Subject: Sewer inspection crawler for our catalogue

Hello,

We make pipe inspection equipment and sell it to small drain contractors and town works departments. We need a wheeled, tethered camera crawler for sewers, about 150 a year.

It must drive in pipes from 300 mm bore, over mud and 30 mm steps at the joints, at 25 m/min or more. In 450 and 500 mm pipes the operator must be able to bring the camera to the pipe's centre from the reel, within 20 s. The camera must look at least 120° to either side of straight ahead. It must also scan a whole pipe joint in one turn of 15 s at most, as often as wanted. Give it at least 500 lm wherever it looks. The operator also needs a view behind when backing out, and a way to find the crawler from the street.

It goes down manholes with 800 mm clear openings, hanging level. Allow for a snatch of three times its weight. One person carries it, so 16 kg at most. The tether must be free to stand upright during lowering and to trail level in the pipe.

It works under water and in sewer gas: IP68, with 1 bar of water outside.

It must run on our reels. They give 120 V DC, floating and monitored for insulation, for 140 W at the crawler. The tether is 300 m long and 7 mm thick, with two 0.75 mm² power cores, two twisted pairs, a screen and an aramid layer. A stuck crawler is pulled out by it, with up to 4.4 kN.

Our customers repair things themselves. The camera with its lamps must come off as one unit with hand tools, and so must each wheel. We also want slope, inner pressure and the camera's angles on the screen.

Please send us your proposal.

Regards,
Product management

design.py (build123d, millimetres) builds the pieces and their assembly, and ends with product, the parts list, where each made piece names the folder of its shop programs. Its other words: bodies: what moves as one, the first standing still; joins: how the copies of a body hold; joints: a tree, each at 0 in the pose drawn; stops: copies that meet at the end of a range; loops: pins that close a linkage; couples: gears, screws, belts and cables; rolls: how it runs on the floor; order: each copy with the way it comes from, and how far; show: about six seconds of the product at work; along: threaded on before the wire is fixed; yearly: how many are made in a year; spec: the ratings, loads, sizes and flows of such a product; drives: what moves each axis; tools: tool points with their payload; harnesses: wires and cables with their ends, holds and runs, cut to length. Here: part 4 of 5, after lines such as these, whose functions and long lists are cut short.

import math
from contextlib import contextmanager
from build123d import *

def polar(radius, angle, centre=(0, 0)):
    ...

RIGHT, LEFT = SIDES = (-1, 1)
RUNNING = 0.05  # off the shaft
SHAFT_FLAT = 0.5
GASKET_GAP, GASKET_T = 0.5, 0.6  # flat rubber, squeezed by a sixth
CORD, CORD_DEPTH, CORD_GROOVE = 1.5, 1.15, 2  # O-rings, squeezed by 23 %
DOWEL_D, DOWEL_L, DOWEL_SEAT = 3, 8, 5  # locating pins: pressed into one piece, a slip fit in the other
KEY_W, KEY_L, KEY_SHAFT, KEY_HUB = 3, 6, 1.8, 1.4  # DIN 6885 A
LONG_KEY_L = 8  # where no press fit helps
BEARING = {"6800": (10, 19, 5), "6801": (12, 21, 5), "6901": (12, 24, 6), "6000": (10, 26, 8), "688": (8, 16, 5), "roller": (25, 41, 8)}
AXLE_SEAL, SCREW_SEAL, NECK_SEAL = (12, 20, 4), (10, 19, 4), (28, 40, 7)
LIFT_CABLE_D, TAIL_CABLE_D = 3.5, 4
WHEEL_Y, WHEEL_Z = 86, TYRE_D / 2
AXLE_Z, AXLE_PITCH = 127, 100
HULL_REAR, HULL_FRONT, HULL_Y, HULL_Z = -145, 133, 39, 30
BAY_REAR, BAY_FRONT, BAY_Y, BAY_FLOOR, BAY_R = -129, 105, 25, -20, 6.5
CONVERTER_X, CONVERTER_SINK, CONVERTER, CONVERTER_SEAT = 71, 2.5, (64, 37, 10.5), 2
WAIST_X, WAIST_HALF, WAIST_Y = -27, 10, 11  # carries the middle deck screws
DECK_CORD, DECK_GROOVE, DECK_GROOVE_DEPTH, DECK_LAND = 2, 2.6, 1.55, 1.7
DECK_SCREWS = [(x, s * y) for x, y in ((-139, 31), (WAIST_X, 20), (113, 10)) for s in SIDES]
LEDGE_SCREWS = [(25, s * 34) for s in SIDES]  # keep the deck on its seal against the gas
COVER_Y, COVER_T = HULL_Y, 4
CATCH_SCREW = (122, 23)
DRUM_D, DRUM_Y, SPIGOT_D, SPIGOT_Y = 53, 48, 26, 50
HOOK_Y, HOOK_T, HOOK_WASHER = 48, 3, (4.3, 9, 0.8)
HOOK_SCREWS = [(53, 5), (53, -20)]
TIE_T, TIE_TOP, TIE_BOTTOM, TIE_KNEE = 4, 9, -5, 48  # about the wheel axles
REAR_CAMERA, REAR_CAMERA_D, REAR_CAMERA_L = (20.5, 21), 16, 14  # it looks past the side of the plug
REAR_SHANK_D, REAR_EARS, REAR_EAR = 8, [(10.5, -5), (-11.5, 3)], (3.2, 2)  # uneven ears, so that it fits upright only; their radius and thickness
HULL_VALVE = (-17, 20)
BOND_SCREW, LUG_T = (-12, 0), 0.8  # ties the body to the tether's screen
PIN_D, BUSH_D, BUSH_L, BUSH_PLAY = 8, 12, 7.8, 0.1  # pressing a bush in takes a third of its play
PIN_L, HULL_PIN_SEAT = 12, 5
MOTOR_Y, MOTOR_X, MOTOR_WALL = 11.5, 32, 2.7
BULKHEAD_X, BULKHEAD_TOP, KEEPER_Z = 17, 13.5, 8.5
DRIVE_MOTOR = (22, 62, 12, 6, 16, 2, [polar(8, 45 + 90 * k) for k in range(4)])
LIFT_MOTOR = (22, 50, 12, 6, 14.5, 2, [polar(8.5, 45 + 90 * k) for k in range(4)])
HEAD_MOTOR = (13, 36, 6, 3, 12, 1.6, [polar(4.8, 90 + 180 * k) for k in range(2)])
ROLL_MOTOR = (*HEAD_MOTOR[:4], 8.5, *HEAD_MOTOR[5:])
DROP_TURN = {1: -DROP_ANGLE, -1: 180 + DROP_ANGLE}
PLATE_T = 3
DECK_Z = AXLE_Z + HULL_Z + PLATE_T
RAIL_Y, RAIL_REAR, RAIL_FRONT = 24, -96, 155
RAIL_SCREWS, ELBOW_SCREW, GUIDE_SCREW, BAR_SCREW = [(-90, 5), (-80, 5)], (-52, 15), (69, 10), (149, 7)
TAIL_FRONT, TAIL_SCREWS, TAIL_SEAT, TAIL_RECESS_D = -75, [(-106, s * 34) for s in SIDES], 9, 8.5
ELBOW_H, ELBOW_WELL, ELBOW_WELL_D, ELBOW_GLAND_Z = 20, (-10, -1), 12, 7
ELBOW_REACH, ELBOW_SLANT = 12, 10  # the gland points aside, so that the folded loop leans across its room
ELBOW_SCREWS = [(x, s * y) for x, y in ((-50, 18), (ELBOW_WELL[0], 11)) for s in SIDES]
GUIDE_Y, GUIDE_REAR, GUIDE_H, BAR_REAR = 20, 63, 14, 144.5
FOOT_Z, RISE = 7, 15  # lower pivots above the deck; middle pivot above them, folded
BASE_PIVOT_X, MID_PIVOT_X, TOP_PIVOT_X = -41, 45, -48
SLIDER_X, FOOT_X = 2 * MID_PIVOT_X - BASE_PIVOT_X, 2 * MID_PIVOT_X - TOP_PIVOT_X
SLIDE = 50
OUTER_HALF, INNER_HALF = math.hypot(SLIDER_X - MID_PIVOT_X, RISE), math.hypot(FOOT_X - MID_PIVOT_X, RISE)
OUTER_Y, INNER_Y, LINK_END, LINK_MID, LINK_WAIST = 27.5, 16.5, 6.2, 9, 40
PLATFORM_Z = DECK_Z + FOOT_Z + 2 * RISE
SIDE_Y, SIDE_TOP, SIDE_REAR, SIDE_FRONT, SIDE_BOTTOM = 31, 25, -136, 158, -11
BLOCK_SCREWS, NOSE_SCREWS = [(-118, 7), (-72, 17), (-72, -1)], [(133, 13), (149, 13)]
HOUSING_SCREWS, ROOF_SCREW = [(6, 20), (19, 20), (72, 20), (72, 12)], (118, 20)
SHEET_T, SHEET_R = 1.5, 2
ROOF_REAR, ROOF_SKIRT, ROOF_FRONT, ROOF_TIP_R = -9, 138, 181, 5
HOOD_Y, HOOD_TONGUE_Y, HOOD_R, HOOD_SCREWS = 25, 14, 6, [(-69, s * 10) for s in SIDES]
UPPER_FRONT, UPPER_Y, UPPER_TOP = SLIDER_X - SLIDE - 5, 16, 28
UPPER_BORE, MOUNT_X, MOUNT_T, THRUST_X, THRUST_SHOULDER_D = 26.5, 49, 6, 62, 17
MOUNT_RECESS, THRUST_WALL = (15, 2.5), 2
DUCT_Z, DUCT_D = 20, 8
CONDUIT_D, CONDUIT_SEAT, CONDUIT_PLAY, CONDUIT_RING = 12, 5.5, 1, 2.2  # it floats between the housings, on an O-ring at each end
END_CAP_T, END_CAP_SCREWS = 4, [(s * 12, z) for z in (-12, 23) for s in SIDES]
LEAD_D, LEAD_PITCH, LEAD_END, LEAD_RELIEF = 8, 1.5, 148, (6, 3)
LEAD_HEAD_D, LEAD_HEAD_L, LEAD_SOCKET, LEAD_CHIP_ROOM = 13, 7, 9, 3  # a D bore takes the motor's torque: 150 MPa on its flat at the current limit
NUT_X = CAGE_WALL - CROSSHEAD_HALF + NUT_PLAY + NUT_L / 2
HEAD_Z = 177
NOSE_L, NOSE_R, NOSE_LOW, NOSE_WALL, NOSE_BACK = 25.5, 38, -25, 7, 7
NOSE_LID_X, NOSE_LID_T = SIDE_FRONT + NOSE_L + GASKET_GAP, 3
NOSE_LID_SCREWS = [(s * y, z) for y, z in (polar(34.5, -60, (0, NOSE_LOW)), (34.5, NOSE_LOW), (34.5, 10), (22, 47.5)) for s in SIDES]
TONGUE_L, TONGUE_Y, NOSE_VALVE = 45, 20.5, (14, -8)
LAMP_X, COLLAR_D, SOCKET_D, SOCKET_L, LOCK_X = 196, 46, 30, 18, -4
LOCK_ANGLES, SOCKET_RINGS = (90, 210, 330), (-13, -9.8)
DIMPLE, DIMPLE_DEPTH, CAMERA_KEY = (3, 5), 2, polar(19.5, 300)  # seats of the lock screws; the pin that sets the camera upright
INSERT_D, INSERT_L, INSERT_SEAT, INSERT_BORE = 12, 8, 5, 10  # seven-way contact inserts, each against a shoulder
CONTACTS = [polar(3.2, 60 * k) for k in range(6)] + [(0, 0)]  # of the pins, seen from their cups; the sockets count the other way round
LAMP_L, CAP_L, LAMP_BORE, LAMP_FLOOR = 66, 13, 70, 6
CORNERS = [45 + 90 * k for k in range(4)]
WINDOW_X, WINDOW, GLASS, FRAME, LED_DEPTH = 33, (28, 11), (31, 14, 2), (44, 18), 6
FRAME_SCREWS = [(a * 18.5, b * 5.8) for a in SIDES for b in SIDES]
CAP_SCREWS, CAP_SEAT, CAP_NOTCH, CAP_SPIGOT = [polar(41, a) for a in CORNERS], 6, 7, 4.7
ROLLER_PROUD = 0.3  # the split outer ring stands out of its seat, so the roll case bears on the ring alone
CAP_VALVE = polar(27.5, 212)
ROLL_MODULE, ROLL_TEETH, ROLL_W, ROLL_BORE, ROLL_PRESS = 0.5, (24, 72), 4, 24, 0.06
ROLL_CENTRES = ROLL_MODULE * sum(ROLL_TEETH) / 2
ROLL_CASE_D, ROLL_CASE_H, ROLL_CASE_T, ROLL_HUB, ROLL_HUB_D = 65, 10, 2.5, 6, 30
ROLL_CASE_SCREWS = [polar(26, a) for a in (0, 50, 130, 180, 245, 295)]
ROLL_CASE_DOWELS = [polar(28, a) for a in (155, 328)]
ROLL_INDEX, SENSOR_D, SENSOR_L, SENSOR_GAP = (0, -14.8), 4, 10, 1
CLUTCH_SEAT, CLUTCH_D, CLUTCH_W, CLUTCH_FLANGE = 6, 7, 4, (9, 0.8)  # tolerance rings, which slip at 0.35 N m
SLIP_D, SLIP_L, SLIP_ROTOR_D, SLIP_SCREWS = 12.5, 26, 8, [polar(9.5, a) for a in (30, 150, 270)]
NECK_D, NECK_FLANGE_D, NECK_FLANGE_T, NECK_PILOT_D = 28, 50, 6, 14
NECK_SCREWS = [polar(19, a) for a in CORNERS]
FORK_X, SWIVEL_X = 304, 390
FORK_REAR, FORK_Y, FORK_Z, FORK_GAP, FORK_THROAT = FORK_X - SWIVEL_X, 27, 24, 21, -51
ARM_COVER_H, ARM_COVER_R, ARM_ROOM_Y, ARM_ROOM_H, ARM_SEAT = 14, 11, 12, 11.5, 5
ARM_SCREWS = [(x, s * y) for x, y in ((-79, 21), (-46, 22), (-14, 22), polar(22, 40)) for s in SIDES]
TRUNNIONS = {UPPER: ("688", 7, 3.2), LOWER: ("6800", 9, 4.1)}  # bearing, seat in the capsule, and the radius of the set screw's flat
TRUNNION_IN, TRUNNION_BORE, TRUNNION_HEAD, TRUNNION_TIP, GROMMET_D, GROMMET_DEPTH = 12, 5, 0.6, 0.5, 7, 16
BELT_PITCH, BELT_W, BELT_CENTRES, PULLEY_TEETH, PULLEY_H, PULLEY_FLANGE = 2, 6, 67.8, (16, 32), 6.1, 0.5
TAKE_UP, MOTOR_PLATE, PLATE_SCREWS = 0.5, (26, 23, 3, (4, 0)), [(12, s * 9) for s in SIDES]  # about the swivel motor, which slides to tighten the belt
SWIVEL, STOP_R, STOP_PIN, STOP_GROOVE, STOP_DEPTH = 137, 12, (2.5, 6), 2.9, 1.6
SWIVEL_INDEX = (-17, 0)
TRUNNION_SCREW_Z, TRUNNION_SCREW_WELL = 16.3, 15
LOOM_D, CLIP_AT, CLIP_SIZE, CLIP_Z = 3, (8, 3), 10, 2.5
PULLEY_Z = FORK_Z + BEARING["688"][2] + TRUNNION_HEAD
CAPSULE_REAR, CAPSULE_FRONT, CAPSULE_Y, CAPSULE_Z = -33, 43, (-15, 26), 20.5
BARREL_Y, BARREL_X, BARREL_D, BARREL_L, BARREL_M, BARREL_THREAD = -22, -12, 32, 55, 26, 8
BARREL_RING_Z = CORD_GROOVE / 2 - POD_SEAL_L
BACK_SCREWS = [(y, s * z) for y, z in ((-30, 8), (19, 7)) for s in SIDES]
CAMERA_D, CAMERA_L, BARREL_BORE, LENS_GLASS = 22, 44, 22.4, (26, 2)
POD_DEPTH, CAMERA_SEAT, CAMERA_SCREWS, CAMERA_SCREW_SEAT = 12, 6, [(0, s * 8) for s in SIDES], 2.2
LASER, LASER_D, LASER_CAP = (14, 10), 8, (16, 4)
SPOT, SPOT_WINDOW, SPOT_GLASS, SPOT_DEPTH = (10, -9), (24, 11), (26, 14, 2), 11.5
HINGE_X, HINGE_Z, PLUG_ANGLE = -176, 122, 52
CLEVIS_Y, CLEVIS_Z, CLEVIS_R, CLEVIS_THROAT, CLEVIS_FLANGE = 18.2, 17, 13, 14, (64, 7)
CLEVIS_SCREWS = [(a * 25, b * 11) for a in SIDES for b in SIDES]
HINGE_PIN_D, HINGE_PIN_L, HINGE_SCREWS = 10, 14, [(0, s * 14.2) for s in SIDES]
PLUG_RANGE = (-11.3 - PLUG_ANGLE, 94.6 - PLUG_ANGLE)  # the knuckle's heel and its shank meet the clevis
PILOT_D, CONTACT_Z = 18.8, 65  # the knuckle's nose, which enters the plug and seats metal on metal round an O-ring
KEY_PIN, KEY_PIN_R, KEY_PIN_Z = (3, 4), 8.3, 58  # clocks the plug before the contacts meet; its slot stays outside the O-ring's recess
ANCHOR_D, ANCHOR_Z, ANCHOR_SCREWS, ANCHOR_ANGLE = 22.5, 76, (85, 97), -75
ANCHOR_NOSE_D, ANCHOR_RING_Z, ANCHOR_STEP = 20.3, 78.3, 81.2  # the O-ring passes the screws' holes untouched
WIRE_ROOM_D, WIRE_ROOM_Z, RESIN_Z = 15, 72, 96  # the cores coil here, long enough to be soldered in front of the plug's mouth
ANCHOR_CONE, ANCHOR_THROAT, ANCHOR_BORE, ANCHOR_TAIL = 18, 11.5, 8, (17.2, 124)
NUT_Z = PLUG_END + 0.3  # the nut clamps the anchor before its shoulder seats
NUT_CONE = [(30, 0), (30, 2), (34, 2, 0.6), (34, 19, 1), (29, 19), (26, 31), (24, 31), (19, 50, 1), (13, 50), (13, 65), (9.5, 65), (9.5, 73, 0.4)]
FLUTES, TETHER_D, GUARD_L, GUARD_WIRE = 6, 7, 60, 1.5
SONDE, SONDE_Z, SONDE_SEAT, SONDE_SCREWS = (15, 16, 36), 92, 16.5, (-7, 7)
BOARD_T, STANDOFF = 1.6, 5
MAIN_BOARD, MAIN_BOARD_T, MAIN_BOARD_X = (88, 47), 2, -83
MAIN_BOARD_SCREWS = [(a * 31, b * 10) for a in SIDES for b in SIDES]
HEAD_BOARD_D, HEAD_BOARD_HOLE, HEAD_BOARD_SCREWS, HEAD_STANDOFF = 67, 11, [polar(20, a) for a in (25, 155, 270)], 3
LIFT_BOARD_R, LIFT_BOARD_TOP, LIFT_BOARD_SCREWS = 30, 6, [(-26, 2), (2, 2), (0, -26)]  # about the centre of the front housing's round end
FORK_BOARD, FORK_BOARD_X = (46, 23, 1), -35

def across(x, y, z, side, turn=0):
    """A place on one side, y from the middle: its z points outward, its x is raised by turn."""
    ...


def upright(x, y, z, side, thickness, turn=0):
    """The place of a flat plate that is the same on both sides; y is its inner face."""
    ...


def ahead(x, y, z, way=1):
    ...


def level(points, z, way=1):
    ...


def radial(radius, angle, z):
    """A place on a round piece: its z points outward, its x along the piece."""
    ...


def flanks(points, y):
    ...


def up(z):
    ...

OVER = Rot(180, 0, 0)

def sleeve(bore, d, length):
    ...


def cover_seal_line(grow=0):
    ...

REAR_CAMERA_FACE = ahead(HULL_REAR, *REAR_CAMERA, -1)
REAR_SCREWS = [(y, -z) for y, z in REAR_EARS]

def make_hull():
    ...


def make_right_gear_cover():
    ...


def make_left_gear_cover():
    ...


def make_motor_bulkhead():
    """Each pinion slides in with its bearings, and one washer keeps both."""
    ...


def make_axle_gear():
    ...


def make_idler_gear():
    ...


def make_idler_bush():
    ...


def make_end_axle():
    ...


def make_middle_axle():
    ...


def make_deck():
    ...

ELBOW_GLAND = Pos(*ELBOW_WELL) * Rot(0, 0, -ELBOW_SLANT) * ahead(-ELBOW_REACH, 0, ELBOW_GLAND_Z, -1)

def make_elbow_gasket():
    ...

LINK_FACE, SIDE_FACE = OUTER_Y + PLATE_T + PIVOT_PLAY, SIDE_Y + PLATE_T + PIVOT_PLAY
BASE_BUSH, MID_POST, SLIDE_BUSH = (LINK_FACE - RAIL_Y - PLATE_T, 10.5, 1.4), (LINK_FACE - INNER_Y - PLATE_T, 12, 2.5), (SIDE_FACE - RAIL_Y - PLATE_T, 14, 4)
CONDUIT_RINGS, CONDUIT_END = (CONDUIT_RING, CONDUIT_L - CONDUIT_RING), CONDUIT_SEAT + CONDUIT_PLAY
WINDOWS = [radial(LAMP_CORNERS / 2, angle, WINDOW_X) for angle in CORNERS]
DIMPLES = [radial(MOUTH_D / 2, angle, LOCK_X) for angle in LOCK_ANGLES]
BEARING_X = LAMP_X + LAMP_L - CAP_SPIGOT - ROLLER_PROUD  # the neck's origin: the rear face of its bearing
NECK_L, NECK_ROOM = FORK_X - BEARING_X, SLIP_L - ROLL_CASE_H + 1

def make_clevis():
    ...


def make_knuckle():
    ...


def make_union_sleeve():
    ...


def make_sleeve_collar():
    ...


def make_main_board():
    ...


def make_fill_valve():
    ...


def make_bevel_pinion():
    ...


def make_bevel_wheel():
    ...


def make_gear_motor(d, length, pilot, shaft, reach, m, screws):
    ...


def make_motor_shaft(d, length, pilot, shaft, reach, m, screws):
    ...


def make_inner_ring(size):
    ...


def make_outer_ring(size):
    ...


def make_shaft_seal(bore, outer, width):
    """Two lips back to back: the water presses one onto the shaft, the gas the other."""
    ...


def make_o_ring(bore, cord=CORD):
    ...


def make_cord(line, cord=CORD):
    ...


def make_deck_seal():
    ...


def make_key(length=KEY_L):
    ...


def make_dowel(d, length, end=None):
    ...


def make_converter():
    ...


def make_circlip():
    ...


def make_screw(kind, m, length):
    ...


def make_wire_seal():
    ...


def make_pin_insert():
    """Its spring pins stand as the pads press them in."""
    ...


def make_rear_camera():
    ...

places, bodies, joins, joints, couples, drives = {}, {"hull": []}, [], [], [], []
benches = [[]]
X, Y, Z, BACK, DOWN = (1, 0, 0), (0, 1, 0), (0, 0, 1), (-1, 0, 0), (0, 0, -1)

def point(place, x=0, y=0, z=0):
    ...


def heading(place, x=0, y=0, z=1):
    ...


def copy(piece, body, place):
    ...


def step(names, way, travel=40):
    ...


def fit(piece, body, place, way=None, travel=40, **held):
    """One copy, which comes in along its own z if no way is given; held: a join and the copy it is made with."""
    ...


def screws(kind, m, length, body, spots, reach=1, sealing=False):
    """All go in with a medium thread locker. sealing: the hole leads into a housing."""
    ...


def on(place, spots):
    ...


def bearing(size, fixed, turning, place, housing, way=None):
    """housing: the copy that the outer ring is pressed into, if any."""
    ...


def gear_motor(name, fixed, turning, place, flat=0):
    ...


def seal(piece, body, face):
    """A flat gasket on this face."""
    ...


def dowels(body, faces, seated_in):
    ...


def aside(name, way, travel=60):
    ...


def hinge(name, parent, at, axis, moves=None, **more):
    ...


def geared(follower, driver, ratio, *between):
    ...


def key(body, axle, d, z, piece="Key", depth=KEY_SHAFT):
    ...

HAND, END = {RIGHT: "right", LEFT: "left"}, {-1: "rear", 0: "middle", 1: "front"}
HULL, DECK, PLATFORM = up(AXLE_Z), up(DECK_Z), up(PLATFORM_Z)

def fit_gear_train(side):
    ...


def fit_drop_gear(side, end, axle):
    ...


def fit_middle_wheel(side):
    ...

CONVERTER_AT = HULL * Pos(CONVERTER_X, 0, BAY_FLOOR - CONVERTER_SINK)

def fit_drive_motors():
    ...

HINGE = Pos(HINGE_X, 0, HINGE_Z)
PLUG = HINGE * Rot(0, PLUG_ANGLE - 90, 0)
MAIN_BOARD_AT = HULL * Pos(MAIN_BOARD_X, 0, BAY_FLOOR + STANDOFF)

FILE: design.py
def fit_tail():
    for spot in on(MAIN_BOARD_AT, level(MAIN_BOARD_SCREWS, -STANDOFF)):
        fit("Board spacer", "hull", spot, travel=60)
    fit("Main board", "hull", MAIN_BOARD_AT, travel=60)
    screws("Cap", 2.5, 12, "hull", on(MAIN_BOARD_AT, level(MAIN_BOARD_SCREWS, MAIN_BOARD_T)))
    screws("Cap", 3, 6, "hull", on(HULL, level([BOND_SCREW], BAY_FLOOR + LUG_T)), 50)
    fit("O-ring 8", "hull", HULL * REAR_CAMERA_FACE * up(-CORD_DEPTH / 2))
    fit("Rear camera", "hull", HULL * REAR_CAMERA_FACE)
    screws("Cap", 2.5, 6, "hull", on(HULL * REAR_CAMERA_FACE, level(REAR_SCREWS, REAR_EAR[1])))
    fit("Fill valve", "hull", HULL * ahead(HULL_REAR, *HULL_VALVE, -1))
    fit("O-ring 14", "hull", ahead(HULL_REAR + CORD_DEPTH / 2, 0, HINGE_Z, -1))
    with aside("tether joint", BACK):
        clevis = fit("Clevis", "hull", HINGE)
        fit("Wire seal", "hull", HINGE * ahead(CLEVIS_THROAT + 8, 0, 0), glue=clevis)
        with aside("knuckle", heading(PLUG)):
            insert = fit("Pin insert", "plug", PLUG * up(CONTACT_Z) * OVER)  # its wires are soldered first; a jig sets each insert to its shell's key
            knuckle = fit("Knuckle", "plug", PLUG, heading(PLUG, z=-1), glue=insert)
            fit("Wire seal", "plug", PLUG * up(22), heading(PLUG, z=-1), 50, glue=knuckle)
            fit("Union sleeve", "plug", PLUG)
            fit("Sleeve collar", "plug", PLUG)  # tightened by its slots, with a strong thread locker
        for spot in on(HINGE, flanks([(0, 0)], CLEVIS_Y - HINGE_PIN_L)):
            fit("Hinge pin", "hull", spot)
        screws("Set", 4, 8, "hull", on(HINGE, level(HINGE_SCREWS, -CLEVIS_R, -1)))
    screws("Cap", 5, 16, "hull", [ahead(HULL_REAR - CLEVIS_FLANGE[1], y, HINGE_Z + z, -1) for y, z in CLEVIS_SCREWS])
    hinge("tether joint", "hull", point(HINGE), Y, "plug", range=list(PLUG_RANGE), slack=True)  # it swings freely, and points where the tether pulls


def fit_plug():
    inward = heading(PLUG, z=-1)
    with aside("tether plug", heading(PLUG)):  # spring, nut and anchor are threaded on the tether first
        barrel = fit("Plug barrel", "plug", PLUG)
        fit("Key pin", "plug", PLUG * radial(KEY_PIN_R, 0, KEY_PIN_Z), press=barrel)
        with aside("cable anchor", heading(PLUG)):
            anchor, resin = fit("Cable anchor", "plug", PLUG), copy("Potting", "plug", PLUG)
            benches[-1].append({"put": [resin], "in_place": "poured"})
            joins.append([resin, anchor, "glue"])
            fit("O-ring 18", "plug", PLUG * up(ANCHOR_RING_Z), inward)
        nut = fit("Cone nut", "plug", PLUG * up(NUT_Z))
        screws("Set", 6, 6, "plug", [PLUG * radial((ANCHOR_D - RUNNING) / 2 + 6, ANCHOR_ANGLE, z) for z in ANCHOR_SCREWS])
        fit("Socket insert", "plug", PLUG * up(CONTACT_Z), inward, 25, glue=barrel)  # soldered in front of the mouth, and turned as it goes in, which coils the cores
        fit("O-ring 12", "plug", PLUG * up(CONTACT_Z + CORD_DEPTH / 2), inward)
        fit("Bend spring", "plug", PLUG * up(NUT_Z + NUT_CONE[-2][1]), press=nut)
        sonde = PLUG * radial(SONDE_SEAT, 0, SONDE_Z)
        fit("Sonde", "plug", sonde)
        screws("Cap", 3, 10, "plug", on(sonde, level([(x, 0) for x in SONDE_SCREWS], 6)))


def fit_scissors():
    fit("Deck seal", "hull", HULL * up(HULL_Z - DECK_GROOVE_DEPTH / 2))
    with aside("deck", Z):
        fit("Deck", "hull", DECK * up(-PLATE_T))
        seal("Elbow gasket", "hull", DECK)
        with aside("cable elbow", Z):
            fit("Cable elbow", "hull", DECK)
            fit("Gland", "hull", DECK * ELBOW_GLAND, [[*polar(10, 180 - ELBOW_SLANT), 0], [0, 0, 30]])
        fit("Front bar", "hull", DECK)
        screws("Cap", 3, 10, "hull", on(DECK, level(ELBOW_SCREWS + [(BAR_SCREW[0], 0)], -PLATE_T, -1)))
    screws("Countersunk", 4, 10, "hull", on(DECK, level(DECK_SCREWS, 0)))
    screws("Countersunk", 3, 8, "hull", on(DECK, level(LEDGE_SCREWS, 0)))
    fit("Tail block", "hull", DECK)
    screws("Button", 4, 12, "hull", on(DECK, level(TAIL_SCREWS, TAIL_SEAT)))
    low, middle = DECK_Z + FOOT_Z, DECK_Z + FOOT_Z + RISE
    with aside("inner links", Z):
        rod = fit("Foot rod", "inner links", across(FOOT_X, 0, low, RIGHT))
        for side in SIDES:
            with aside(f"{HAND[side]} inner link", (0, side, 0), 20):
                inward = across(MID_PIVOT_X, -INNER_Y - PLATE_T, middle, -side, -math.degrees(math.asin(RISE / INNER_HALF)))
                fit("Inner link", "inner links", inward, press=rod)
                fit("Middle post", "inner links", inward * OVER)
                screws("Countersunk", 4, 8, "inner links", [inward * up(PLATE_T)])
    for side in SIDES:
        fit("Foot guide", "hull", upright(0, GUIDE_Y, DECK_Z, side, RAIL_Y - GUIDE_Y), (0, side, 0))
        fit(f"{HAND[side].title()} rail", "hull", across(0, RAIL_Y, DECK_Z, side))
        fit("Washer", "hull", across(BAR_SCREW[0], RAIL_Y + PLATE_T, DECK_Z + BAR_SCREW[1], side))
    screws("Countersunk", 3, 8, "hull", on(DECK, flanks([*RAIL_SCREWS, ELBOW_SCREW], RAIL_Y + PLATE_T)))
    screws("Countersunk", 3, 6, "hull", on(DECK, flanks([GUIDE_SCREW], RAIL_Y + PLATE_T)))
    screws("Button", 5, 16, "hull", on(DECK, flanks([BAR_SCREW], RAIL_Y + PLATE_T + 1)))
    for side in SIDES:
        fit("Deck catch", "hull", upright(0, COVER_Y + COVER_T, AXLE_Z, side, PLATE_T), (0, side, 0))
    screws("Button", 3, 12, "hull", on(HULL, flanks([CATCH_SCREW], COVER_Y + COVER_T + PLATE_T)))
    for side in SIDES:
        fit("Outer link", "outer links", upright(MID_PIVOT_X, OUTER_Y, middle, side, PLATE_T, math.degrees(math.asin(RISE / OUTER_HALF))), (0, side, 0))
        for piece, body, x, z, size, length in (("Base bush", "hull", BASE_PIVOT_X, low, BASE_BUSH, 14), ("Middle cap", "inner links", MID_PIVOT_X, middle, MID_POST, 8)):
            fit(piece, body, across(x, LINK_FACE, z, side))
            screws("Countersunk", 4, length, body, [across(x, LINK_FACE + size[2], z, side)])
    hinge("outer links", "hull", (BASE_PIVOT_X, 0, low), Y)
    hinge("inner links", "outer links", (MID_PIVOT_X, 0, middle), Y)
    hinge("platform", "inner links", (TOP_PIVOT_X, 0, PLATFORM_Z), Y)


def along_screw(x, z=0, way=1):
    return ahead(x, 0, PLATFORM_Z + z, way)


END_CAP_X = ROOF_REAR - GASKET_GAP - END_CAP_T
LIFT_BOARD_AT = ahead(SIDE_FRONT + NOSE_BACK + HEAD_STANDOFF, 0, HEAD_Z + NOSE_LOW)


def fit_platform():
    for side in SIDES:
        fit("Top pin", "platform", across(TOP_PIVOT_X, INNER_Y, PLATFORM_Z, side))
    with aside("lift drive", Z, 140):
        housing = fit("Upper housing", "platform", PLATFORM)
        with aside("lift motor", BACK, 170):
            mount, thrust = along_screw(MOUNT_X), along_screw(THRUST_X)
            fit("Motor mount", "platform", mount)
            parts = gear_motor("Lift", "platform", "lead screw", mount)
            screws("Cap", 2, 8, "platform", on(mount, level(LIFT_MOTOR[6], MOUNT_T - MOUNT_RECESS[1])))
            fit("Thrust sleeve", "platform", mount * up(MOUNT_T))
            with aside("lead screw", X):  # its head stands on the anvil, so nothing is pressed through the motor
                screw = fit("Lead screw", "lead screw", thrust)
                joins.append([bearing("6000", "platform", "lead screw", thrust, housing), screw, "press"])
                fit("Retainer", "lead screw", thrust * up(BEARING["6000"][2]), Y, snap=screw)
            screws("Set", 3, 3, "lead screw", [thrust * radial(LIFT_MOTOR[3] / 2 - SHAFT_FLAT + 3, 0, -LEAD_HEAD_L / 2)], 10)
        screws("Countersunk", 3, 8, "platform", on(PLATFORM, flanks([(MOUNT_X + MOUNT_T / 2, 0)], UPPER_Y)), sealing=True)
        fit("Lead screw seal", "platform", along_screw(UPPER_FRONT - SCREW_SEAL[2]), travel=90, press=housing)
        with aside("crosshead", X):
            fit("Crosshead", "crosshead", PLATFORM * Pos(SLIDER_X, 0))
            nut = fit("Lead nut", "crosshead", PLATFORM * Pos(SLIDER_X + NUT_X, 0))
        fit("End cap gasket", "platform", along_screw(ROOF_REAR - (GASKET_GAP + GASKET_T) / 2), BACK)
        fit("End cap", "platform", along_screw(END_CAP_X), BACK)
        screws("Cap", 2.5, 10, "platform", on(along_screw(END_CAP_X), level(END_CAP_SCREWS, 0, -1)))
        fit("Gland", "platform", along_screw(END_CAP_X, DUCT_Z, -1))
        with aside("conduit", X):
            tube = along_screw(UPPER_FRONT - CONDUIT_SEAT + CONDUIT_PLAY / 2, DUCT_Z)
            fit("Conduit", "platform", tube)
            for z, way in zip(CONDUIT_RINGS, (BACK, X)):
                fit("O-ring 9.5", "platform", tube * up(z), way)
        with aside("front housing", X):
            fit("Front housing", "platform", Pos(SIDE_FRONT, 0, HEAD_Z))
            for spot in on(LIFT_BOARD_AT, level(LIFT_BOARD_SCREWS, -HEAD_STANDOFF)):
                fit("Head board spacer", "platform", spot)
            fit("Lift board", "platform", LIFT_BOARD_AT)
            screws("Cap", 2, 8, "platform", on(LIFT_BOARD_AT, level(LIFT_BOARD_SCREWS, BOARD_T)))
            fit("Fill valve", "platform", Pos(SIDE_FRONT, 0, HEAD_Z) * flanks([NOSE_VALVE], NOSE_R)[1])
    benches[-1][-1] = {"put": ["@lift drive"], "path": [[14, 0, 0], [0, 0, 140]]}
    with aside("top block", Z):
        fit("Top block", "platform", PLATFORM)
        fit("Hood", "platform", PLATFORM)
        screws("Countersunk", 2, 6, "platform", on(PLATFORM, level(HOOD_SCREWS, SIDE_TOP)))
    fit("Roof", "platform", PLATFORM)
    for side in SIDES:
        fit(f"{HAND[side].title()} side plate", "platform", across(0, SIDE_Y, PLATFORM_Z, side))
    screws("Countersunk", 4, 10, "platform", on(PLATFORM, flanks([*BLOCK_SCREWS, (TOP_PIVOT_X, 0)], SIDE_Y + PLATE_T)))
    screws("Countersunk", 4, 12, "platform", on(PLATFORM, flanks(NOSE_SCREWS, SIDE_Y + PLATE_T)))
    screws("Countersunk", 2.5, 10, "platform", on(PLATFORM, flanks([*HOUSING_SCREWS, ROOF_SCREW], SIDE_Y + PLATE_T)))
    for spot in on(PLATFORM, flanks([(SLIDER_X, 0)], SIDE_FACE)):
        fit("Slide bush", "crosshead", spot)
        screws("Countersunk", 4, 20, "crosshead", [spot * up(SLIDE_BUSH[2])])
    seal("Socket gasket", "platform", ahead(SIDE_FRONT + NOSE_L, 0, HEAD_Z))
    with aside("camera socket", X):
        lid = fit("Socket lid", "platform", ahead(NOSE_LID_X, 0, HEAD_Z))
        fit("Socket insert", "platform", ahead(LAMP_X - SOCKET_L, 0, HEAD_Z, -1), X, glue=lid)
        dowels("platform", on(LAMP, level([CAMERA_KEY], 0)), lid)
    screws("Countersunk", 2.5, 10, "platform", [ahead(NOSE_LID_X + NOSE_LID_T, y, HEAD_Z + z) for y, z in NOSE_LID_SCREWS])
    # 50 mm of the crosshead raise the platform by 98 mm, which is all that the slots allow; 15 s a stroke
    joints.append({"name": "lift", "type": "slide", "on": "platform", "moves": "crosshead", "at": [SLIDER_X, 0, PLATFORM_Z], "axis": list(BACK), "range": [0, SLIDE]})
    hinge("lead screw", "platform", (THRUST_X, 0, PLATFORM_Z), X)
    geared("lead screw", "lift", 360 / LEAD_PITCH, screw, nut)
    # 0.6 N m at 20 %, for a washed acetal nut, give 500 N; folded, the load asks 340. There is no brake: the thread, of 4 degrees, locks itself
    drives.append({"joint": "lift", "by": parts, "rated": 450, "peak": 900, "speed": 3.3, "brake": True})


LAMP = ahead(LAMP_X, 0, HEAD_Z)
CAP, NECK, HEAD = LAMP * up(LAMP_L), ahead(BEARING_X, 0, HEAD_Z), Pos(SWIVEL_X, 0, HEAD_Z)
ROLL_CASE, SENSOR_AT = NECK * up(-ROLL_CASE_H), NECK * Pos(*ROLL_INDEX, -ROLL_HUB - SENSOR_GAP - SENSOR_L)
ROLL_MOTOR_AT, SWIVEL_MOTOR_AT = ROLL_CASE * Pos(0, ROLL_CENTRES) * Rot(0, 0, 90), HEAD * Pos(-BELT_CENTRES, 0, FORK_Z)
BARREL, FORK_BOARD_AT = HEAD * ahead(BARREL_X, BARREL_Y, 0), HEAD * Pos(FORK_BOARD_X, 0, -FORK_Z) * OVER
CLIP = FORK_BOARD_AT * Pos(*CLIP_AT, FORK_BOARD[2])
CAMERA_AT, SPOT_AT, LASER_AT = BARREL * up(CAMERA_SEAT + CAMERA_L), HEAD * ahead(CAPSULE_FRONT, *SPOT), HEAD * ahead(CAPSULE_FRONT, *LASER)


def fit_capsule():
    with aside("capsule", X, 90):
        capsule = fit("Capsule", "capsule", HEAD)
        fit("Grommet", "capsule", HEAD * up(TRUNNION_TIP - TRUNNION_IN), DOWN, press=capsule)
        fit("O-ring 6.5", "capsule", HEAD * up(-TRUNNION_IN - CORD / 2), DOWN)
        fit("Magnet", "capsule", HEAD * Pos(*SWIVEL_INDEX, -CAPSULE_Z), DOWN, glue=capsule)
        fit("Spot lamp", "capsule", SPOT_AT * up(-SPOT_DEPTH), glue=capsule)
        fit("Spot glass", "capsule", SPOT_AT * up(-SPOT_GLASS[2]), glue=capsule)
        fit("Laser", "capsule", LASER_AT, glue=capsule)
        with aside("camera module", X, 80):
            floor = BARREL * up(-POD_DEPTH)
            fit("Camera mount", "capsule", floor, glue=capsule)
            fit("Camera", "capsule", CAMERA_AT)
            screws("Cap", 2, 20, "capsule", on(floor, level(CAMERA_SCREWS, CAMERA_SCREW_SEAT, -1)))
        with aside("lens barrel", X, 70):
            barrel = fit("Lens barrel", "capsule", BARREL)
            fit("Lens glass", "capsule", BARREL * up(BARREL_L - LENS_GLASS[1] - 0.5), glue=barrel)
            fit("O-ring 24", "capsule", BARREL * up(BARREL_RING_Z), BACK)
        face = HEAD * ahead(CAPSULE_REAR - GASKET_GAP, 0, 0)
        fit("Capsule gasket", "capsule", face * up((GASKET_GAP - GASKET_T) / 2), BACK)
        fit("Capsule back", "capsule", face, BACK)
        screws("Cap", 2, 8, "capsule", on(face, level(BACK_SCREWS, -3.5, -1)))
    return capsule


def fit_head():
    fork = fit("Fork", "fork", HEAD)
    board = fit("Fork board", "fork", FORK_BOARD_AT, glue=fork)
    fit("Cable clip", "fork", CLIP, glue=board)
    for arm, (size, *_) in zip((HEAD, HEAD * OVER), TRUNNIONS.values()):
        fit(f"O-ring {BEARING[size][0]}", "fork", arm * up(FORK_Z - CORD_GROOVE + CORD / 2 - 0.1))
    with aside("swivel drive", Z):
        fit("Motor plate", "fork", SWIVEL_MOTOR_AT)
        swivel = gear_motor("Swivel", "fork", "swivel motor", SWIVEL_MOTOR_AT)
        screws("Cap", 1.6, 4, "fork", on(SWIVEL_MOTOR_AT, level(HEAD_MOTOR[6], SHEET_T)))
        small = fit("Motor pulley", "swivel motor", HEAD * Pos(-BELT_CENTRES, 0, PULLEY_Z), glue=swivel[1])
    capsule = fit_capsule()  # its loom, still without a plug, is drawn out through the lower arm by a thread
    flats = HEAD * Rot(0, 0, 90)
    for piece, arm, (size, _, flat) in zip(("Drive trunnion", "Hollow trunnion"), (flats, flats * OVER), TRUNNIONS.values()):
        with aside(piece.lower(), heading(arm)):  # pressed home by the outer ring, with shims between the arms and the capsule
            trunnion = fit(piece, "capsule", arm, glue=capsule)  # retaining compound takes up the play; set screws carry the torque
            joins.append([bearing(size, "fork", "capsule", arm * up(FORK_Z), fork, heading(arm, z=-1)), trunnion, "press"])
        screws("Set", 3, 5, "capsule", [arm * radial(flat + 5, 0, TRUNNION_SCREW_Z)], 20)
    fit("Stop pin", "fork", HEAD * Pos(-STOP_R, 0, CAPSULE_Z - STOP_DEPTH + 0.2), press=fork)
    clutch = fit("Clutch ring", "capsule", flats * up(PULLEY_Z + (PULLEY_H - CLUTCH_W) / 2), press="Drive trunnion-1")
    large = fit("Swivel pulley", "capsule", flats * up(PULLEY_Z), press=clutch)
    belt = copy("Swivel belt", "fork", HEAD * Pos(-BELT_CENTRES, 0, PULLEY_Z + (PULLEY_H - BELT_W) / 2))
    benches[-1].append({"put": [belt], "in_place": "wound"})  # slipped over the large pulley while the motor stands forward
    screws("Cap", 2, 6, "fork", on(SWIVEL_MOTOR_AT, level(PLATE_SCREWS, SHEET_T)))
    fit("O-ring 14", "fork", ahead(FORK_X + CORD_DEPTH / 2, 0, HEAD_Z), BACK)
    neck = fit("Neck", "fork", NECK, BACK)
    screws("Countersunk", 3, 12, "fork", on(NECK, level(NECK_SCREWS, NECK_L - NECK_FLANGE_T, -1)))
    with aside("lamp cap", BACK):
        cap = fit("Lamp cap", "platform", CAP)
        fit("O-ring 67", "platform", CAP * up(-CAP_SPIGOT / 2), BACK)
        fit("Neck seal", "platform", CAP * up(CAP_L - NECK_SEAL[2]), press=cap)
        fit("Fill valve", "platform", CAP * Pos(*CAP_VALVE, CAP_L))
        dowels("platform", on(NECK, level(ROLL_CASE_DOWELS, ROLLER_PROUD, -1)), cap)
        joins.append([bearing("roller", "platform", "fork", NECK, cap, BACK), neck, "press"])
    key("fork", NECK, ROLL_BORE, -KEY_L / 2)
    gear = fit("Roll gear", "fork", NECK * up(-ROLL_HUB), BACK, press=neck)
    fit("Magnet", "fork", NECK * Pos(*ROLL_INDEX, -ROLL_HUB), BACK, glue=gear)
    with aside("roll drive", BACK):
        case = fit("Roll case", "platform", ROLL_CASE)
        fit("Roll sensor", "platform", SENSOR_AT, BACK, glue=case)
        turn = 180 / ROLL_TEETH[0]
        roll = gear_motor("Roll", "platform", "roll motor", ROLL_MOTOR_AT, turn)
        screws("Cap", 1.6, 4, "platform", on(ROLL_MOTOR_AT, level(ROLL_MOTOR[6], 1.5)))
        with aside("roll clutch", X):
            hub = ROLL_MOTOR_AT * up(ROLL_CASE_H - ROLL_HUB) * Rot(0, 0, turn)
            clutch = fit("Clutch ring", "roll motor", hub, BACK, press=fit("Clutch hub", "roll motor", hub, glue=roll[1]))
            pinion = fit("Roll pinion", "roll motor", hub, BACK, press=clutch)
    screws("Cap", 2.5, 16, "platform", on(ROLL_CASE, level(ROLL_CASE_SCREWS, 0, -1)))  # tightened crosswise in steps, to 0.3 N m
    soft = fit("Rotor sleeve", "fork", NECK * up(NECK_ROOM), BACK, press=neck)  # turns the slip ring without loading its bearings
    step([copy("Slip ring", "platform", ROLL_CASE), copy("Slip ring rotor", "fork", ROLL_CASE)], BACK)
    joins.append(["Slip ring rotor-1", soft, "press"])
    screws("Cap", 2, 4, "platform", on(ROLL_CASE, level(SLIP_SCREWS, -2, -1)))
    for arm in (HEAD, HEAD * OVER):
        seal("Arm gasket", "fork", arm * up(FORK_Z))
        fit("Arm cover", "fork", arm * up(FORK_Z + GASKET_GAP))
        screws("Cap", 2, 8, "fork", on(arm, level(ARM_SCREWS, FORK_Z + GASKET_GAP + ARM_SEAT)))
    hinge("head roll", "platform", point(NECK), X, "fork")
    hinge("roll motor", "platform", point(ROLL_MOTOR_AT), X)
    hinge("head swivel", "fork", point(HEAD), Z, "capsule", range=[-SWIVEL, SWIVEL])
    hinge("swivel motor", "fork", point(SWIVEL_MOTOR_AT), Z)
    geared("roll motor", "head roll", -ROLL_TEETH[1] / ROLL_TEETH[0], pinion, gear)
    couples.append({"follows": "swivel motor", "drive": "head swivel", "between": [small, large], "belt": belt})
    drives.append({"joint": "head roll", "by": roll, "rated": 0.7, "peak": 1, "speed": 30})
    drives.append({"joint": "head swivel", "by": swivel, "rated": 0.17, "peak": 0.35, "speed": 30})  # the clutch slips at the 34 N that the belt bears

def fit_camera():
    with aside("camera", X):
        housing = fit("Lamp housing", "platform", LAMP)
        fit("Pin insert", "platform", LAMP * up(-SOCKET_L), BACK, glue=housing)
        for z in reversed(SOCKET_RINGS):
            fit("O-ring 27", "platform", LAMP * up(z), BACK)
        for angle, window in zip(CORNERS, on(LAMP, WINDOWS)):
            fit("LED board", "platform", window * up(-LED_DEPTH), glue=housing)
            fit("Red lamp glass" if angle == 135 else "Lamp glass", "platform", window * up(-GLASS[2]), glue=housing)
            fit("Window frame", "platform", window)
            screws("Countersunk", 2, 6, "platform", on(window, level(FRAME_SCREWS, SHEET_T)))
        for spot in on(LAMP, level(HEAD_BOARD_SCREWS, LAMP_FLOOR)):
            fit("Head board spacer", "platform", spot, travel=70)
        fit("Head board", "platform", LAMP * up(LAMP_FLOOR + HEAD_STANDOFF), travel=70)
        screws("Cap", 2, 8, "platform", on(LAMP, level(HEAD_BOARD_SCREWS, LAMP_FLOOR + HEAD_STANDOFF + BOARD_T)))
        with aside("head", X, 70):
            fit_head()
        screws("Cap", 3, 12, "platform", on(CAP, level(CAP_SCREWS, CAP_SEAT)))
    screws("Set", 4, 8, "platform", [LAMP * dimple * up(7) for dimple in DIMPLES])


fit("Hull", "hull", HULL)
side_axles = {side: fit_gear_train(side) for side in SIDES}
fit_drive_motors()
fit_tail()
fit_scissors()
fit_platform()
fit_camera()
for side in SIDES:
    fit("Hook", "hull", upright(0, HOOK_Y, AXLE_Z, side, HOOK_T), (0, side, 0))
    for spot in (across(x, HOOK_Y + HOOK_T, AXLE_Z + z, side) for x, z in HOOK_SCREWS):
        fit("Hook washer", "hull", spot)
        screws("Button", 4, 8, "hull", [spot * up(HOOK_WASHER[2])])
    fit("Tie plate", "hull", upright(0, DRUM_Y - TIE_T, WHEEL_Z, side, TIE_T), (0, side, 0))
    fit_middle_wheel(side)
    for end in DROP_TURN:
        fit_drop_gear(side, end, side_axles[side][end])
fit_plug()


# ---- Wiring
LINE_NETS, POWER_NETS = ["+120V", "RETURN"], ["+42V", "GND"]
LINK_NETS = ["CAN_H", "CAN_L", "VIDEO_P", "VIDEO_N", "GND"]
PLATFORM_NETS = ["+12V", "GND", "CAN_H", "CAN_L", "HEAD_P", "HEAD_N"]
CAMERA_NETS = [*PLATFORM_NETS, "GND"]
PLATFORM_FEED_NETS, CAMERA_FEED_NETS = ([fused, *CAMERA_NETS[1:]] for fused in ("TOP_12V", "CAM_12V"))
REAR_CAMERA_NETS = ["REAR_12V", "GND", "REAR_VIDEO"]
PAIRED = ["CAN_H", "CAN_L", "VIDEO_P", "VIDEO_N", "HEAD_P", "HEAD_N", "CAM_VIDEO", "CAM_RETURN"]


def brushless_nets(name):
    return [f"{name}_U", f"{name}_V", f"{name}_W", "+3V3", "GND", f"{name}_H1", f"{name}_H2", f"{name}_H3"]


def servo_nets(name):
    return [f"{name}_M1", f"{name}_M2", "+3V3", "GND", f"{name}_A", f"{name}_B"]


SLIP_RING_NETS = ["CAM_VIDEO", "CAM_RETURN", "CAM_CONTROL", "SWIVEL_ZERO", "LASER_K", *servo_nets("SWIVEL"), "FORK_12V", "SPOT_K"]
ROLL_SENSOR_NETS = ["+3V3", "GND", "ROLL_ZERO"]
CAPSULE_NETS = {"camera": ["FORK_12V", "GND", "CAM_CONTROL", "CAM_RETURN", "CAM_VIDEO"], "spot": ["FORK_12V", "SPOT_K"], "laser": ["+3V3", "LASER_K"]}
# Rails: 120 V DC from the reel, fixed, limited to 2 A, floating behind an insulation monitor, and on only while the plug is mated. 300 m of tether,
#   14 ohm there and back, leave 100 V at the full 140 W.
#   42 V, 3.5 A from the isolated converter in the hull, behind a 5 A fuse on the main board, for the wheel drives.
#   12 V, 3 A from the main board's converter: behind a 3 A fuse for the platform, and a 0.5 A fuse for the rear camera.
#   A 2 A fuse on the lift board guards the camera's socket, and a 1 A fuse on the head board the slip ring.
#   3.3 V, 0.1 A from a regulator each on the main, lift and head board, for logic, Hall sensors, encoders and the laser.
# Link: CAN at 125 kbit/s and the video, balanced by driver U11, each on a twisted pair. The screen is their ground, and carries no supply current.
#   The hull is bonded to it, so the reel's monitor sees a core that touches the body.
# the camera's video comes with a return of its own to U7 of the head board, which balances it. It goes on by a twisted pair, screened
#   in the lift cable, to the differential input of U11. The lift's bridge sits on the platform, so no chopped current runs in that cable.
# Right and left motor: three-phase drivers U5 and U6 of the main board, limited to 2 A, and its controller, which reads the Hall sensors; leads to J2 and J3.
# Lift motor and its encoder: bridge U5 and the controller of the lift board; lead to J3. It finds its zero on the folded stop, at the current limit.
#   The lead screw locks itself, so there is no brake coil.
# Roll and swivel motors and their encoders: bridges U5 and U6 and the controller of the head board; lead to J2, and slip ring to J3.
#   Hall switches give their zeros: the roll sensor on J8, and U1 of the fork board.
# Lamps, spot and laser: switches Q1 to Q3 of the head board, whose serial line works zoom and focus. The boards sense the slope, and the gas pressure in all three rooms.
# Stop: the button on the reel cuts the tether's supply, and with it every drive; the controllers' watchdogs halt the motors when the bus falls silent.
COLOURS = ["red", "black", "yellow", "green", "white", "grey", "orange", "brown", "violet", "blue", "pink", "turquoise", "white-black"]
harnesses = []


def socket(board, ref, **more):
    return {"board": board, "ref": ref, **more}


def leaving(piece, by, place, **more):
    """An end whose wires leave along the place's z."""
    return {"on": piece, "by": by, "at": point(place), "out": heading(place), "row": heading(place, 1, 0, 0), **more}


def cups(piece, place, **more):
    """The halves of a connector face each other, so a socket's contacts are the mirror image of the pins'."""
    hand = -1 if piece.startswith("Socket") else 1
    return leaving(piece, "solder", place, pins={str(k): point(place, x, hand * y) for k, (x, y) in enumerate(CONTACTS, 1)}, **more)


def stripped(body, place):
    return {"by": "strip", "body": body, "at": point(place), "along": heading(place)}


def grip(piece, place):
    return {"by": piece, "at": point(place), "along": heading(place)}


def glued(piece, place):
    return {**grip("glue", place), "on": piece}


def wires(nets, start, end, sizes, pins=range(1, 14)):
    """sizes: gauge and amps of each wire, the last for all the rest; pins: those at the start."""
    sizes = sizes + sizes[-1:] * len(nets)
    return [[net, f"{start}.{pin}", f"{end}.{k + 1}", f"AWG{gauge} {'twisted pair' if net in PAIRED else 'silicone'} {COLOURS[pin - 1]}", amps]
            for k, (net, pin, (gauge, amps)) in enumerate(zip(nets, pins, sizes))]


def cores(nets, mm2, amps):
    """Of a screened cable: net, number, size and amps of two power cores, two twisted pairs and the screen's drain wire."""
    return [(net, k, *((mm2, amps) if k < 3 else (0.08, 0.02))) for k, net in enumerate(nets, 1)]


def cable(kind, d, start, end, rows):
    return {"kind": f"6x0.08 screened {kind}, two power cores and two twisted pairs", "d": d, "from": start, "to": end,
            "cores": [[net, str(k), str(k), f"{COLOURS[k - 1]} {mm2} mm2", amps] for net, k, mm2, amps in rows]}


def tails(rows, start, end):
    """The cores from where the jacket ends to a plug."""
    return [[net, f"{start}.{k}", f"{end}.{pin}", f"{mm2} mm2 PTFE {'twisted pair ' * (net in PAIRED)}{COLOURS[k - 1]}", amps] for pin, (net, k, mm2, amps) in enumerate(rows, 1)]


def harness(name, after, ends, holds, runs, **conductors):
    harnesses.append({"name": name, "after": after, "ends": ends, "holds": holds, "runs": runs, **conductors})


SIGNAL, FINE = (28, 0.02), (30, 0.1)
TETHER_CORES, TAIL_CORES, LIFT_CORES = cores(LINE_NETS + LINK_NETS, 0.75, 1.8), cores(LINE_NETS + LINK_NETS, 0.25, 1.8), cores(PLATFORM_FEED_NETS, 0.25, 2.4)
harness("Tether", "Cone nut-1",
        {"reel": {"by": "open", "body": "plug", "at": point(PLUG, z=300), "out": heading(PLUG, z=-1)}, "resin": stripped("plug", PLUG * up(RESIN_Z)),
         "plug": cups("Socket insert-2", PLUG * up(CONTACT_Z + INSERT_L))},
        {"anchor": grip("Potting-1", PLUG * up(ANCHOR_TAIL[1] - 4))},
        [["reel", 180, "anchor", 24, "resin"], ["resin", 70, *(point(PLUG, *polar(5.4, 90 * k), RESIN_Z - 6 - 1.8 * k) for k in range(7)), "plug"]],
        cables=[cable("grey aramid cable", TETHER_D, "reel", "resin", TETHER_CORES)], wires=tails(TETHER_CORES, "resin", "plug"))
INLINE = HULL * ahead(-88, 0, 20)
harness("Tail lead", "Pin insert-1",  # its jacket spans the hinge from seal to seal; its plugs pass the hull's wall, so the joint is changed as a unit
        {"pins": cups("Pin insert-1", PLUG * up(CONTACT_Z - INSERT_L) * OVER), "board": socket("Main board-1", "J1", fitted_in_place=True, after="@tether joint"),
         "line": {"by": "JST SM 2", "at": point(INLINE), "out": list(BACK), "row": list(Y), "mates": "Converter lead.line", "fitted_in_place": True, "after": "@tether joint"},
         "outer": stripped("plug", PLUG * up(34)), "inner": stripped("hull", ahead(HULL_REAR + 4, 0, HINGE_Z))},
        {"knuckle": grip("Wire seal-2", PLUG * up(26)), "clevis": grip("Wire seal-1", HINGE * ahead(CLEVIS_THROAT + 12, 0, 0))},
        [["pins", 23, "outer", 8, "knuckle", 50, "clevis", 9, "inner"], ["inner", 71, point(HULL, -120, 4, 4), "board"], ["inner", 61, "line"]],
        cables=[cable("PUR robot cable, 300 V", TAIL_CABLE_D, "outer", "inner", TAIL_CORES)],
        wires=tails(TAIL_CORES, "outer", "pins") + tails(TAIL_CORES[:2], "inner", "line") + tails(TAIL_CORES[2:], "inner", "board"))
CONVERTER_LEAD = CONVERTER_AT * Pos(CONVERTER[0] / 2 - 3, 0, CONVERTER[2]) * Rot(0, 0, 90)
harness("Converter lead", "Main board-1",
        {"converter": leaving("Converter-1", "lead", CONVERTER_LEAD), "board": socket("Main board-1", "J6"),
         "line": {"by": "JST SM 2", "at": point(INLINE), "out": list(X), "row": list(Y), "mates": "Tail lead.line"},
         "bond": {"on": "Hull-1", "by": "ring M3", "at": point(HULL, *BOND_SCREW, BAY_FLOOR), "out": list(BACK), "row": list(Z)}},
        {"bulkhead": glued("Motor bulkhead-1", HULL * ahead((BULKHEAD_X + MOTOR_X) / 2, 0, BULKHEAD_TOP + 2.3)), "waist": glued("Hull-1", HULL * ahead(WAIST_X, WAIST_Y - 2.3, 22))},
        [["converter", 100, point(HULL, 80, 0, 18), "bulkhead", 55, "waist"], ["waist", 55, "line"], ["waist", 95, point(HULL, -85, 17, 22), "board"],
         ["bond", 130, point(HULL, -33, 0, -5), point(HULL, -55, 3, 12), point(HULL, -95, 12, 12), "board"]],
        wires=wires(LINE_NETS, "converter", "line", [(24, 1.8)]) + wires(POWER_NETS, "converter", "board", [(20, 3.3)], (3, 4))
        + [["GND", "bond.1", "board.3", "AWG20 silicone green-yellow"]])
for number, side in enumerate(SIDES, 1):
    motor, rear, top = f"Drive motor-{number}", MOTOR_X + DRIVE_MOTOR[1], DRIVE_MOTOR[0] / 2 + 2.2
    harness(f"{HAND[side].title()} motor lead", "Main board-1",
            {"board": socket("Main board-1", f"J{number + 1}", keyed="each lead reaches only the socket on its own side"), "motor": leaving(motor, "lead", HULL * ahead(rear, side * MOTOR_Y, -3))},
            {"can": {"tie": motor, "at": point(HULL, MOTOR_X + 20, side * MOTOR_Y, top), "along": list(X)}, "waist": glued("Hull-1", HULL * ahead(WAIST_X, side * (WAIST_Y - 2), top))},
            [["motor", 72, point(HULL, rear + 7, side * MOTOR_Y, 5), "can"], {"via": ["can", 80, point(HULL, BULKHEAD_X, side * MOTOR_Y, top + 4), "waist"], "cover": "sleeve"},
             ["waist", {RIGHT: 45, LEFT: 55}[side], "board"]],
            wires=wires(brushless_nets(HAND[side].upper()), "board", "motor", [(26, 1.07)] * 3 + [SIGNAL]))
harness("Rear camera lead", "Rear camera-1",
        {"board": socket("Main board-1", "J5"), "camera": leaving("Rear camera-1", "lead", HULL * ahead(HULL_REAR + REAR_CAMERA_L, *REAR_CAMERA))}, {},
        [["camera", 45, "board"]], wires=wires(REAR_CAMERA_NETS, "board", "camera", [(26, 0.17), (26, 0.17), SIGNAL]))
FEED_WIRES, LIFT_WIRES = [(26, 1.3), (26, 1.3), SIGNAL], [(26, 1.1), (26, 1.1), SIGNAL]
NOSE = ahead(SIDE_FRONT, 0, HEAD_Z)
# A filled, round cable, on whose jacket both glands seal, and plugged at both ends. Its screen is grounded at the main board alone
harness("Lift cable", "@lift drive",
        {"main": socket("Main board-1", "J4", fitted_in_place=True, after="Deck seal-1"), "lift": socket("Lift board-1", "J1", fitted_in_place=True),
         "lower": stripped("hull", DECK * ELBOW_GLAND * up(-6)), "upper": stripped("platform", along_screw(SIDE_FRONT + 2, DUCT_Z))},
        {"ceiling": {**glued("Deck-1", DECK * ahead(WAIST_X, -3, -PLATE_T - 1.7)), "after": "Front bar-1"},
         "deck": grip("Gland-1", DECK * ELBOW_GLAND * up(10)), "platform": grip("Gland-2", along_screw(END_CAP_X - 10, DUCT_Z))},
        [["main", 80, point(HULL, -56, -6, 12), point(HULL, -68, -12, 20), point(HULL, -52, -6, 27), "ceiling", 30, point(DECK, *ELBOW_WELL, -2), "lower"],
         ["lower", 16, "deck", 240, point(DECK, -90, 19, 2), point(DECK, -128, 3, 30), point(PLATFORM, -90, -11, DUCT_Z), "platform", 184, "upper"],
         ["upper", 85, point(NOSE, 12, 33, 16), point(NOSE, 24, 5, 14), "lift"]],
        cables=[cable("PUR robot cable", LIFT_CABLE_D, "lower", "upper", LIFT_CORES)],
        wires=tails(LIFT_CORES, "lower", "main") + tails(cores(["TOP_12V>+12V", *PLATFORM_NETS[1:]], 0.25, 2.4), "upper", "lift"))
harness("Lift motor lead", "Lift motor-1",
        {"motor": leaving("Lift motor-1", "lead", along_screw(MOUNT_X - LIFT_MOTOR[1], 0, -1)), "board": socket("Lift board-1", "J3", fitted_in_place=True, after="@front housing")},
        {"wall": {**glued("Front housing-1", NOSE * Pos(-24, 8, NOSE_BACK + 1.8) * Rot(90, 0, 0)), "after": "@front housing"}},
        [{"via": ["motor", 245, *(point(PLATFORM, x, -2, DUCT_Z - 1) for x in (10, UPPER_FRONT, SIDE_FRONT + 5)), point(NOSE, -12, 33, 16), "wall"], "cover": "twisted"},
         ["wall", 55, "board"]], wires=wires(servo_nets("LIFT"), "board", "motor", LIFT_WIRES))
harness("Socket lead", "Lift board-1",
        {"board": socket("Lift board-1", "J2", keyed="it reaches no other socket, shut in its own housing"), "socket": cups("Socket insert-1", LAMP * up(-SOCKET_L - INSERT_L) * OVER)}, {},
        [["socket", 95, point(NOSE, 0, 12, 7), point(NOSE, -14, 12, 11), point(NOSE, -12, -14, 11), "board"]], wires=wires(CAMERA_FEED_NETS, "board", "socket", FEED_WIRES))
harness("Camera lead", "Head board-1",
        {"plug": cups("Pin insert-2", LAMP * up(INSERT_L - SOCKET_L), after="Pin insert-2"), "board": socket("Head board-1", "J1", fitted_in_place=True)}, {},
        [["plug", 65, point(LAMP, 0, 0, 18), point(LAMP, -9, 0, 28), "board"]], wires=wires(CAMERA_NETS, "plug", "board", FEED_WIRES))
for number, window in enumerate(on(LAMP, WINDOWS), 1):
    harness(f"Lamp lead {number}", "Head board-1",
            {"board": socket("Head board-1", f"J{number + 3}", keyed="the four lamp sockets are alike"), "lamp": socket(f"LED board-{number}", "J1", out=heading(window, z=-1))}, {},
            [{"via": ["lamp", 30, "board"], "cover": "sleeve"}], wires=wires(["+12V", "LAMP_K"], "board", "lamp", [(26, 0.1)]))
# The head's three leads are long enough to be plugged with the head drawn 110 mm out, and then lie in a turn round the lamp module's bore
harness("Roll motor lead", "Roll motor-1",
        {"board": socket("Head board-1", "J2"), "motor": leaving("Roll motor-1", "lead", ROLL_MOTOR_AT * radial(ROLL_MOTOR[0] / 2, 110, 12 - ROLL_MOTOR[1]))}, {},
        [["motor", 150, *(point(LAMP, *polar(24, angle), 42) for angle in (170, 230, 290, 340)), "board"]], wires=wires(servo_nets("ROLL"), "board", "motor", [FINE]))
harness("Roll sensor lead", "Roll sensor-1",
        {"board": socket("Head board-1", "J8"), "sensor": leaving("Roll sensor-1", "lead", SENSOR_AT * OVER)}, {},
        [["sensor", 150, *(point(LAMP, *polar(r, angle), 32) for r, angle in ((24, 225), (28, 170), (32, 115), (32, 65))), "board"]], wires=wires(ROLL_SENSOR_NETS, "board", "sensor", [FINE]))
SLIP_RING_WIRES = [(30, 0.6) if net in ("FORK_12V", "SPOT_K") else FINE for net in SLIP_RING_NETS]
harness("Slip ring lead", "Slip ring-1",  # five of its circuits are spare
        {"board": socket("Head board-1", "J3"), "ring": leaving("Slip ring-1", "lead", ROLL_CASE * up(-2) * OVER)}, {},
        [["ring", 150, *(point(LAMP, *polar(r, angle), z) for r, angle, z in ((16, 300, 36), (20, 10, 34), (13, 90, 32), (20, 170, 30), (18, 230, 28))), "board"]],
        wires=wires(SLIP_RING_NETS, "board", "ring", SLIP_RING_WIRES))
harness("Rotor lead", "Slip ring rotor-1",
        {"ring": leaving("Slip ring rotor-1", "lead", ROLL_CASE * up(SLIP_L + 6), pins={str(k + 1): point(ROLL_CASE, *polar(2 * bool(k), 30 * k), SLIP_L + 6) for k in range(13)}),
         "board": socket("Fork board-1", "J1", fitted_in_place=True)}, {},
        [["ring", 76, point(HEAD, FORK_REAR + 2), point(HEAD, FORK_REAR + 7.5, 0, -15), "board"]], wires=wires(SLIP_RING_NETS, "board", "ring", SLIP_RING_WIRES))
harness("Swivel motor lead", "@swivel drive",
        {"motor": leaving("Swivel motor-1", "lead", SWIVEL_MOTOR_AT * up(-HEAD_MOTOR[1]) * OVER * Rot(0, 0, 90)), "board": socket("Fork board-1", "J2")}, {},
        [["motor", 50, point(HEAD, -62, 8, -FORK_Z - 6), "board"]], wires=wires(servo_nets("SWIVEL"), "board", "motor", [FINE]))
harness("Head loom", "Camera-1",
        {"board": socket("Fork board-1", "J3", fitted_in_place=True, after="@hollow trunnion"), "camera": leaving("Camera-1", "solder", CAMERA_AT * up(-CAMERA_L) * OVER, pitch=1.3),
         "laser": leaving("Laser-1", "solder", LASER_AT * up(-16) * OVER), "spot": leaving("Spot lamp-1", "solder", SPOT_AT * up(-SPOT_DEPTH) * OVER)},
        {"arm": {**grip("Cable clip-1", CLIP * ahead(0, 0, CLIP_Z)), "after": "@hollow trunnion"}, "capsule": grip("Grommet-1", HEAD * up(1.5 + TRUNNION_TIP - TRUNNION_IN))},
        [["board", 15, "arm", 50, point(HEAD, -8, 0, -FORK_Z - 9), point(HEAD, 0, 0, -FORK_Z), "capsule"],
         ["capsule", 80, point(HEAD, -20, 2, 4), point(HEAD, -32, -10, 0), "camera"], ["capsule", 74, point(HEAD, -16, 5, 3), point(HEAD, 7, 11, 7), "laser"],
         ["capsule", 74, point(HEAD, -12, 7, -2), point(HEAD, 10, 10, -8), "spot"]],
        wires=wires(CAPSULE_NETS["camera"], "board", "camera", [FINE]) + wires(CAPSULE_NETS["spot"], "board", "spot", [(30, 0.5)], (6, 7))
        + wires(CAPSULE_NETS["laser"], "board", "laser", [FINE], (8, 9)))


def copies(piece, part):
    return [place * part for place in places[piece]]


if __name__ == "__main__":
    assembly = Compound(children=[
        *copies("Hull", make_hull()),  # Hull
        *copies("Bearing 6801 outer", make_outer_ring("6801")),  # Bearing 6801 outer
        *copies("Bearing 6801 inner", make_inner_ring("6801")),  # Bearing 6801 inner
        *copies("End axle", make_end_axle()),  # End axle
        *copies("Key", make_key()),  # Key
        *copies("Axle gear", make_axle_gear()),  # Axle gear
        *copies("Middle axle", make_middle_axle()),  # Middle axle
        *copies("Long key", make_key(LONG_KEY_L)),  # Long key
        *copies("Bevel wheel", make_bevel_wheel()),  # Bevel wheel
        *copies("Circlip", make_circlip()),  # Circlip
        *copies("Dowel", make_dowel(PIN_D, PIN_L)),  # Dowel
        *copies("Idler gear", make_idler_gear()),  # Idler gear
        *copies("Idler bush", make_idler_bush()),  # Idler bush
        *copies("Locating pin", make_dowel(DOWEL_D, DOWEL_L)),  # Locating pin
        *copies("Right gear cover", make_right_gear_cover()),  # Right gear cover
        *copies("Axle seal", make_shaft_seal(*AXLE_SEAL)),  # Axle seal
        *copies("Cover seal", make_cord(cover_seal_line())),  # Cover seal
        *copies("Countersunk screw M3x10", make_screw("Countersunk", 3, 10)),  # Countersunk screw M3x10
        *copies("Button sealing screw M5x6", make_screw("Button", 5, 6)),  # Button sealing screw M5x6
        *copies("Left gear cover", make_left_gear_cover()),  # Left gear cover
        *copies("Converter", make_converter()),  # Converter
        *copies("Cap screw M2.5x6", make_screw("Cap", 2.5, 6)),  # Cap screw M2.5x6
        *copies("Motor bulkhead", make_motor_bulkhead()),  # Motor bulkhead
        *copies("Drive motor", make_gear_motor(*DRIVE_MOTOR)),  # Drive motor
        *copies("Drive motor shaft", make_motor_shaft(*DRIVE_MOTOR)),  # Drive motor shaft
        *copies("Cap screw M2x8", make_screw("Cap", 2, 8)),  # Cap screw M2x8
        *copies("Bevel pinion", make_bevel_pinion()),  # Bevel pinion
        *copies("Set screw M3x3", make_screw("Set", 3, 3)),  # Set screw M3x3
        *copies("Cap screw M3x12", make_screw("Cap", 3, 12)),  # Cap screw M3x12
        *copies("Board spacer", sleeve(2.7, 5, STANDOFF)),  # Board spacer
        *copies("Main board", make_main_board()),  # Main board
        *copies("Cap screw M2.5x12", make_screw("Cap", 2.5, 12)),  # Cap screw M2.5x12
        *copies("Cap screw M3x6", make_screw("Cap", 3, 6)),  # Cap screw M3x6
        *copies("Rear camera", make_rear_camera()),  # Rear camera
        *copies("Fill valve", make_fill_valve()),  # Fill valve
        *copies("O-ring 10", make_o_ring(10)),  # O-ring 10
        *copies("Clevis", make_clevis()),  # Clevis
        *copies("Wire seal", make_wire_seal()),  # Wire seal
        *copies("Pin insert", make_pin_insert()),  # Pin insert
        *copies("Knuckle", make_knuckle()),  # Knuckle
        *copies("Union sleeve", make_union_sleeve()),  # Union sleeve
        *copies("Sleeve collar", make_sleeve_collar()),  # Sleeve collar
        *copies("Hinge pin", make_dowel(HINGE_PIN_D, HINGE_PIN_L)),  # Hinge pin
        *copies("Set screw M4x8", make_screw("Set", 4, 8)),  # Set screw M4x8
        *copies("Cap screw M5x16", make_screw("Cap", 5, 16)),  # Cap screw M5x16
        *copies("Deck seal", make_deck_seal()),  # Deck seal
        *copies("Deck", make_deck()),  # Deck
        *copies("Elbow gasket", make_elbow_gasket()),  # Elbow gasket
